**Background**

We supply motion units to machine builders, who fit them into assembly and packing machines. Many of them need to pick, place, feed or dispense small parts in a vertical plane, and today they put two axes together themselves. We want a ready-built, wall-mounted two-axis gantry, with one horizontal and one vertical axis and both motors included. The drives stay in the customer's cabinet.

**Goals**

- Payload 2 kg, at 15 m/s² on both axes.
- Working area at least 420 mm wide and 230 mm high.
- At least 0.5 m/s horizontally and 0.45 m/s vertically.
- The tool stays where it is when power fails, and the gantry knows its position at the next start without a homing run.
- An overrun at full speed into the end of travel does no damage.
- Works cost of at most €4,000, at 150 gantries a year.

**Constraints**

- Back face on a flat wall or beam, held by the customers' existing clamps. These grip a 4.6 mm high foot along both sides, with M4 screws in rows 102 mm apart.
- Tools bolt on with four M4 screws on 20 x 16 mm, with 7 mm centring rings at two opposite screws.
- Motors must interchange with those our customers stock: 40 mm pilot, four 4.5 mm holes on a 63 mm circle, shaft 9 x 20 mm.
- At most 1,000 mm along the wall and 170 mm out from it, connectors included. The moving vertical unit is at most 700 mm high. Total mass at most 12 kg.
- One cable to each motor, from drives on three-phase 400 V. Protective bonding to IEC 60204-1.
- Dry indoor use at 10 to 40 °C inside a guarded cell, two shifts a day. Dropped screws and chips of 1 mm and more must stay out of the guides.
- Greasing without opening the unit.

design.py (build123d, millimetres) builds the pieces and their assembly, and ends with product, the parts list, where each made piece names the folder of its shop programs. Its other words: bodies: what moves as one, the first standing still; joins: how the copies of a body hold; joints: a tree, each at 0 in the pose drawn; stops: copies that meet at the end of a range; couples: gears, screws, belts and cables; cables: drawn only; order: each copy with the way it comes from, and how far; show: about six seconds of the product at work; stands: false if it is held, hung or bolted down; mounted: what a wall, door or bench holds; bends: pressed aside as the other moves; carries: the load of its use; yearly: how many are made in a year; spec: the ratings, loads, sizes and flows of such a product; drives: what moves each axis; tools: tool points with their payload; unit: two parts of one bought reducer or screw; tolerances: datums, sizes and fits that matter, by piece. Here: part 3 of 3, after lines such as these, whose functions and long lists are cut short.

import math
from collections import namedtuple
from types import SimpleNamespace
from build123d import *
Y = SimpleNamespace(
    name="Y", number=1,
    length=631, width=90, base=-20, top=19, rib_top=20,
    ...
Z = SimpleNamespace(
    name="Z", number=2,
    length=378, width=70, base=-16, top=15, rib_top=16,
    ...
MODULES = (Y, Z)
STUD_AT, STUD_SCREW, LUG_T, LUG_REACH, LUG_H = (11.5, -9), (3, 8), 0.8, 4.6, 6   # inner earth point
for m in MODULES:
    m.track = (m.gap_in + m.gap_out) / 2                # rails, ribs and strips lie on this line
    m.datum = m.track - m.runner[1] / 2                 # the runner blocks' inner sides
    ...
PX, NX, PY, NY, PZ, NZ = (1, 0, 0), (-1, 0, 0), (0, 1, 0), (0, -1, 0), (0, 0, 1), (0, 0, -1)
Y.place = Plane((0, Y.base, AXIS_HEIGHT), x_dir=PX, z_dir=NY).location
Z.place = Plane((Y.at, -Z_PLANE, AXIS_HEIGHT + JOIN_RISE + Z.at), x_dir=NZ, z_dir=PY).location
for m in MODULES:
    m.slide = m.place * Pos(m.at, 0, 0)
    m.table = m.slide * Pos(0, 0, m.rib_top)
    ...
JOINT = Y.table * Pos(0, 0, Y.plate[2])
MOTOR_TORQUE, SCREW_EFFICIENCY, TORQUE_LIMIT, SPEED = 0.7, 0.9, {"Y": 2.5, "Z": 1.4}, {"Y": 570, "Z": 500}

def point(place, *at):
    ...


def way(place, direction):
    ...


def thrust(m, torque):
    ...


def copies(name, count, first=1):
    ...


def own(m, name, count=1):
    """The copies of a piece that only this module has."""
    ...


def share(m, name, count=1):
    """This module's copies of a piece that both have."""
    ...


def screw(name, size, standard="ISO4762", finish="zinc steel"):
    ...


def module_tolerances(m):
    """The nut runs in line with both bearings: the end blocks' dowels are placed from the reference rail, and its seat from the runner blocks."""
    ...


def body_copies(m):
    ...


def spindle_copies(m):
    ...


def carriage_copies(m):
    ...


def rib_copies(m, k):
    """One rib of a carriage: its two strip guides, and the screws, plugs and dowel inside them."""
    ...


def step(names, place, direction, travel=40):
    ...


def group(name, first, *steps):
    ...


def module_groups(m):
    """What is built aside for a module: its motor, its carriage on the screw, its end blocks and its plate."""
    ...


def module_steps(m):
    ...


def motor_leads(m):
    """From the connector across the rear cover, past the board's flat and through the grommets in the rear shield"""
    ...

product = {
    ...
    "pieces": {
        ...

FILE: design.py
        **screw("Earth lug screw", STUD_SCREW),
    },
    "tolerances": module_tolerances(Y) | module_tolerances(Z),
    "bodies": {
        "Y body": body_copies(Y) + copies("Packing bar", 2) + copies("Packing screw", 12),
        "Y spindle": spindle_copies(Y),
        "carriages": carriage_copies(Y) + carriage_copies(Z) + ["Joining plate-1"] + copies("Slot nut", 4) + copies("Joining screw", 4)
        + copies("Centring ring", 4) + copies("Plate clamp", 4) + copies("Plate clamp screw", 8),
        "Z body": body_copies(Z),
        "Z spindle": spindle_copies(Z),
    },
    # Screws, plugs and threaded rings are set with thread locker, and the motors' spigots with sealant; neither is drawn or listed
    "joins": [
        *[[a, b[0], how] for m in MODULES for names, b, how in (
            (own(m, "buffer", 4)[:2], own(m, "drive block"), "press"),
            (own(m, "buffer", 4)[2:], own(m, "far block"), "press"),
            (share(m, "Block dowel", 4), own(m, "frame"), "press"),
            (share(m, "Dowel", 2), own(m, "carriage"), "press"),
            (own(m, "floating bearing inner"), own(m, "ball screw"), "press"),
            (own(m, "screw hub"), own(m, "ball screw"), "clamp"),
            (share(m, "Motor hub"), share(m, "Motor shaft"), "clamp"),
            (share(m, "Lead grommet", 3), share(m, "Rear shield"), "snap"),
            (share(m, "Stator"), share(m, "Motor housing"), "glue"),
            (share(m, "Rotor") + share(m, "Magnet holder"), share(m, "Motor shaft"), "glue"),
            (share(m, "Front bearing inner") + share(m, "Rear bearing inner") + share(m, "Brake hub"), share(m, "Motor shaft"), "press"),
            (share(m, "Encoder magnet"), share(m, "Magnet holder"), "glue")) for a in names],
    ],
    "joints": [
        {"name": "Y", "type": "slide", "on": "Y body", "moves": "carriages", "at": point(Y.slide, 0, 0, 0), "axis": PX, "range": Y.stroke},
        {"name": "Z", "type": "slide", "on": "carriages", "moves": "Z body", "at": point(Z.slide, 0, 0, 0), "axis": PZ, "range": Z.stroke},
        *[{"name": f"{m.name} screw", "type": "hinge", "on": f"{m.name} body", "moves": f"{m.name} spindle",
           "at": point(m.drive_end, 0, 0, m.fixed_at + m.fixed[2]), "axis": way(m.drive_end, PZ)} for m in MODULES],
    ],
    "stops": [{"joint": m.name, "at": m.stroke[k], "between": [f"{m.name} carriage-1", f"{m.name} buffer-{1 + 2 * k}"]} for m in MODULES for k in (0, 1)],
    "couples": [{"follows": f"{m.name} screw", "drive": m.name, "ratio": 360 / m.lead, "between": own(m, "ball screw") + own(m, "ball nut"), "unit": True} for m in MODULES],
    "bends": [[f"{m.name} cover strip-{k + 1}", copy] for m in MODULES for k in (0, 1) for copy in rib_copies(m, k)],
    "drives": [{"joint": m.name, "by": share(m, "Stator") + share(m, "Rotor"), "rated": thrust(m, MOTOR_TORQUE), "peak": thrust(m, TORQUE_LIMIT[m.name]),
                "speed": SPEED[m.name], "brake": True} for m in MODULES],
    "tools": [{"on": "Z far block-1", "at": point(Z.far_end, 0, 0, Z.far_block), "payload_kg": 2}],
    # The drives, the 24 V supply and the stop circuit stand in a cabinet; one hybrid cable from it plugs into each motor's connector.
    #   Motor rail: a servo drive for each axis, on 3 x 200 to 500 V behind a circuit breaker; 1.5 A rated, 5.5 A peak. Brown, black and grey leads (0.5 mm2) to the stator.
    #   Protective earth: green lead to the lug on the rear shield; joint faces and threads are masked from paint, and toothed washers bite into the cover.
    #   Brake rail: each drive's brake output, 24 V, 0.3 A, fused. Red and blue leads to the brake coil; without current its springs close it.
    #   Encoder rail: each drive's encoder input, 5 V, 80 mA. Orange five-core lead (5 V, 0 V, RS-485 pair, backup) to J1 of the encoder board.
    #   Backup rail: a 3.6 V cell at each drive, 5 uA, on that lead's fifth core. It keeps the board's turn counter running with the power off;
    #     with the plug pulled, the board's storage capacitor does so for three hours.
    #   Connector: 3 phases, earth, 5 encoder cores and 2 brake leads take 11 of the 12 poles; the screens lie on its shell.
    #   Winding temperature: two white leads from the stator's sensor to J2 of the encoder board, which reports it to the drive.
    #   Emergency stop: two channels into both drives; they slow down, close the brakes and remove torque.
    "cables": motor_leads(Y) + motor_leads(Z),
    "order": [
        *module_groups(Y),
        *module_groups(Z),
        group("Z module", own(Z, "frame"), *module_steps(Z)),
        {"put": own(Y, "frame")},
        step(copies("Packing bar", 2), Y.place, NZ),
        step(copies("Packing screw", 12), Y.place, NZ),
        *module_steps(Y),
        step(["Slot nut-1", "Slot nut-4"], JOINT, PX),
        step(["Slot nut-2", "Slot nut-3"], JOINT, NX),
        step(copies("Centring ring", 2), JOINT, PZ),
        step(["Joining plate-1"], JOINT, PZ),
        step(copies("Joining screw", 4), JOINT, PZ),
        step(copies("Centring ring", 2, 3), JOINT, PZ),
        step(["@Z module"], JOINT, PZ, 60),
        step(copies("Plate clamp", 2), JOINT, PX),
        step(copies("Plate clamp", 2, 3), JOINT, NX),
        step(copies("Plate clamp screw", 8), JOINT, PZ, 60),
    ],
    "show": [
        {"move": {"Y": -210, "Z": 125}, "seconds": 0.9},
        {"move": {"Z": 0}, "seconds": 0.8},
        {"move": {"Z": 125}, "seconds": 0.8},
        {"move": {"Y": 235}, "seconds": 1.4},
        {"move": {"Z": 0}, "seconds": 0.8},
        {"move": {"Z": 125}, "seconds": 0.8},
        {"move": {"Y": 0, "Z": 0}, "seconds": 0.9},
    ],
    "carries": [{"on": ["Z far block-1"], "newtons": 20}],
    "stands": False,
    "mounted": copies("Packing bar", 2),
    "spec": {
        "grams": 10700,
        # The payload at 15 m/s2, upward and sideways.
        "loads": [{"on": "Z far block-1", "newtons": force, "way": toward, "at": point(Z.far_end, 0, 0, Z.far_block)} for force, toward in ((50, NZ), (30, PX))],
    },
}
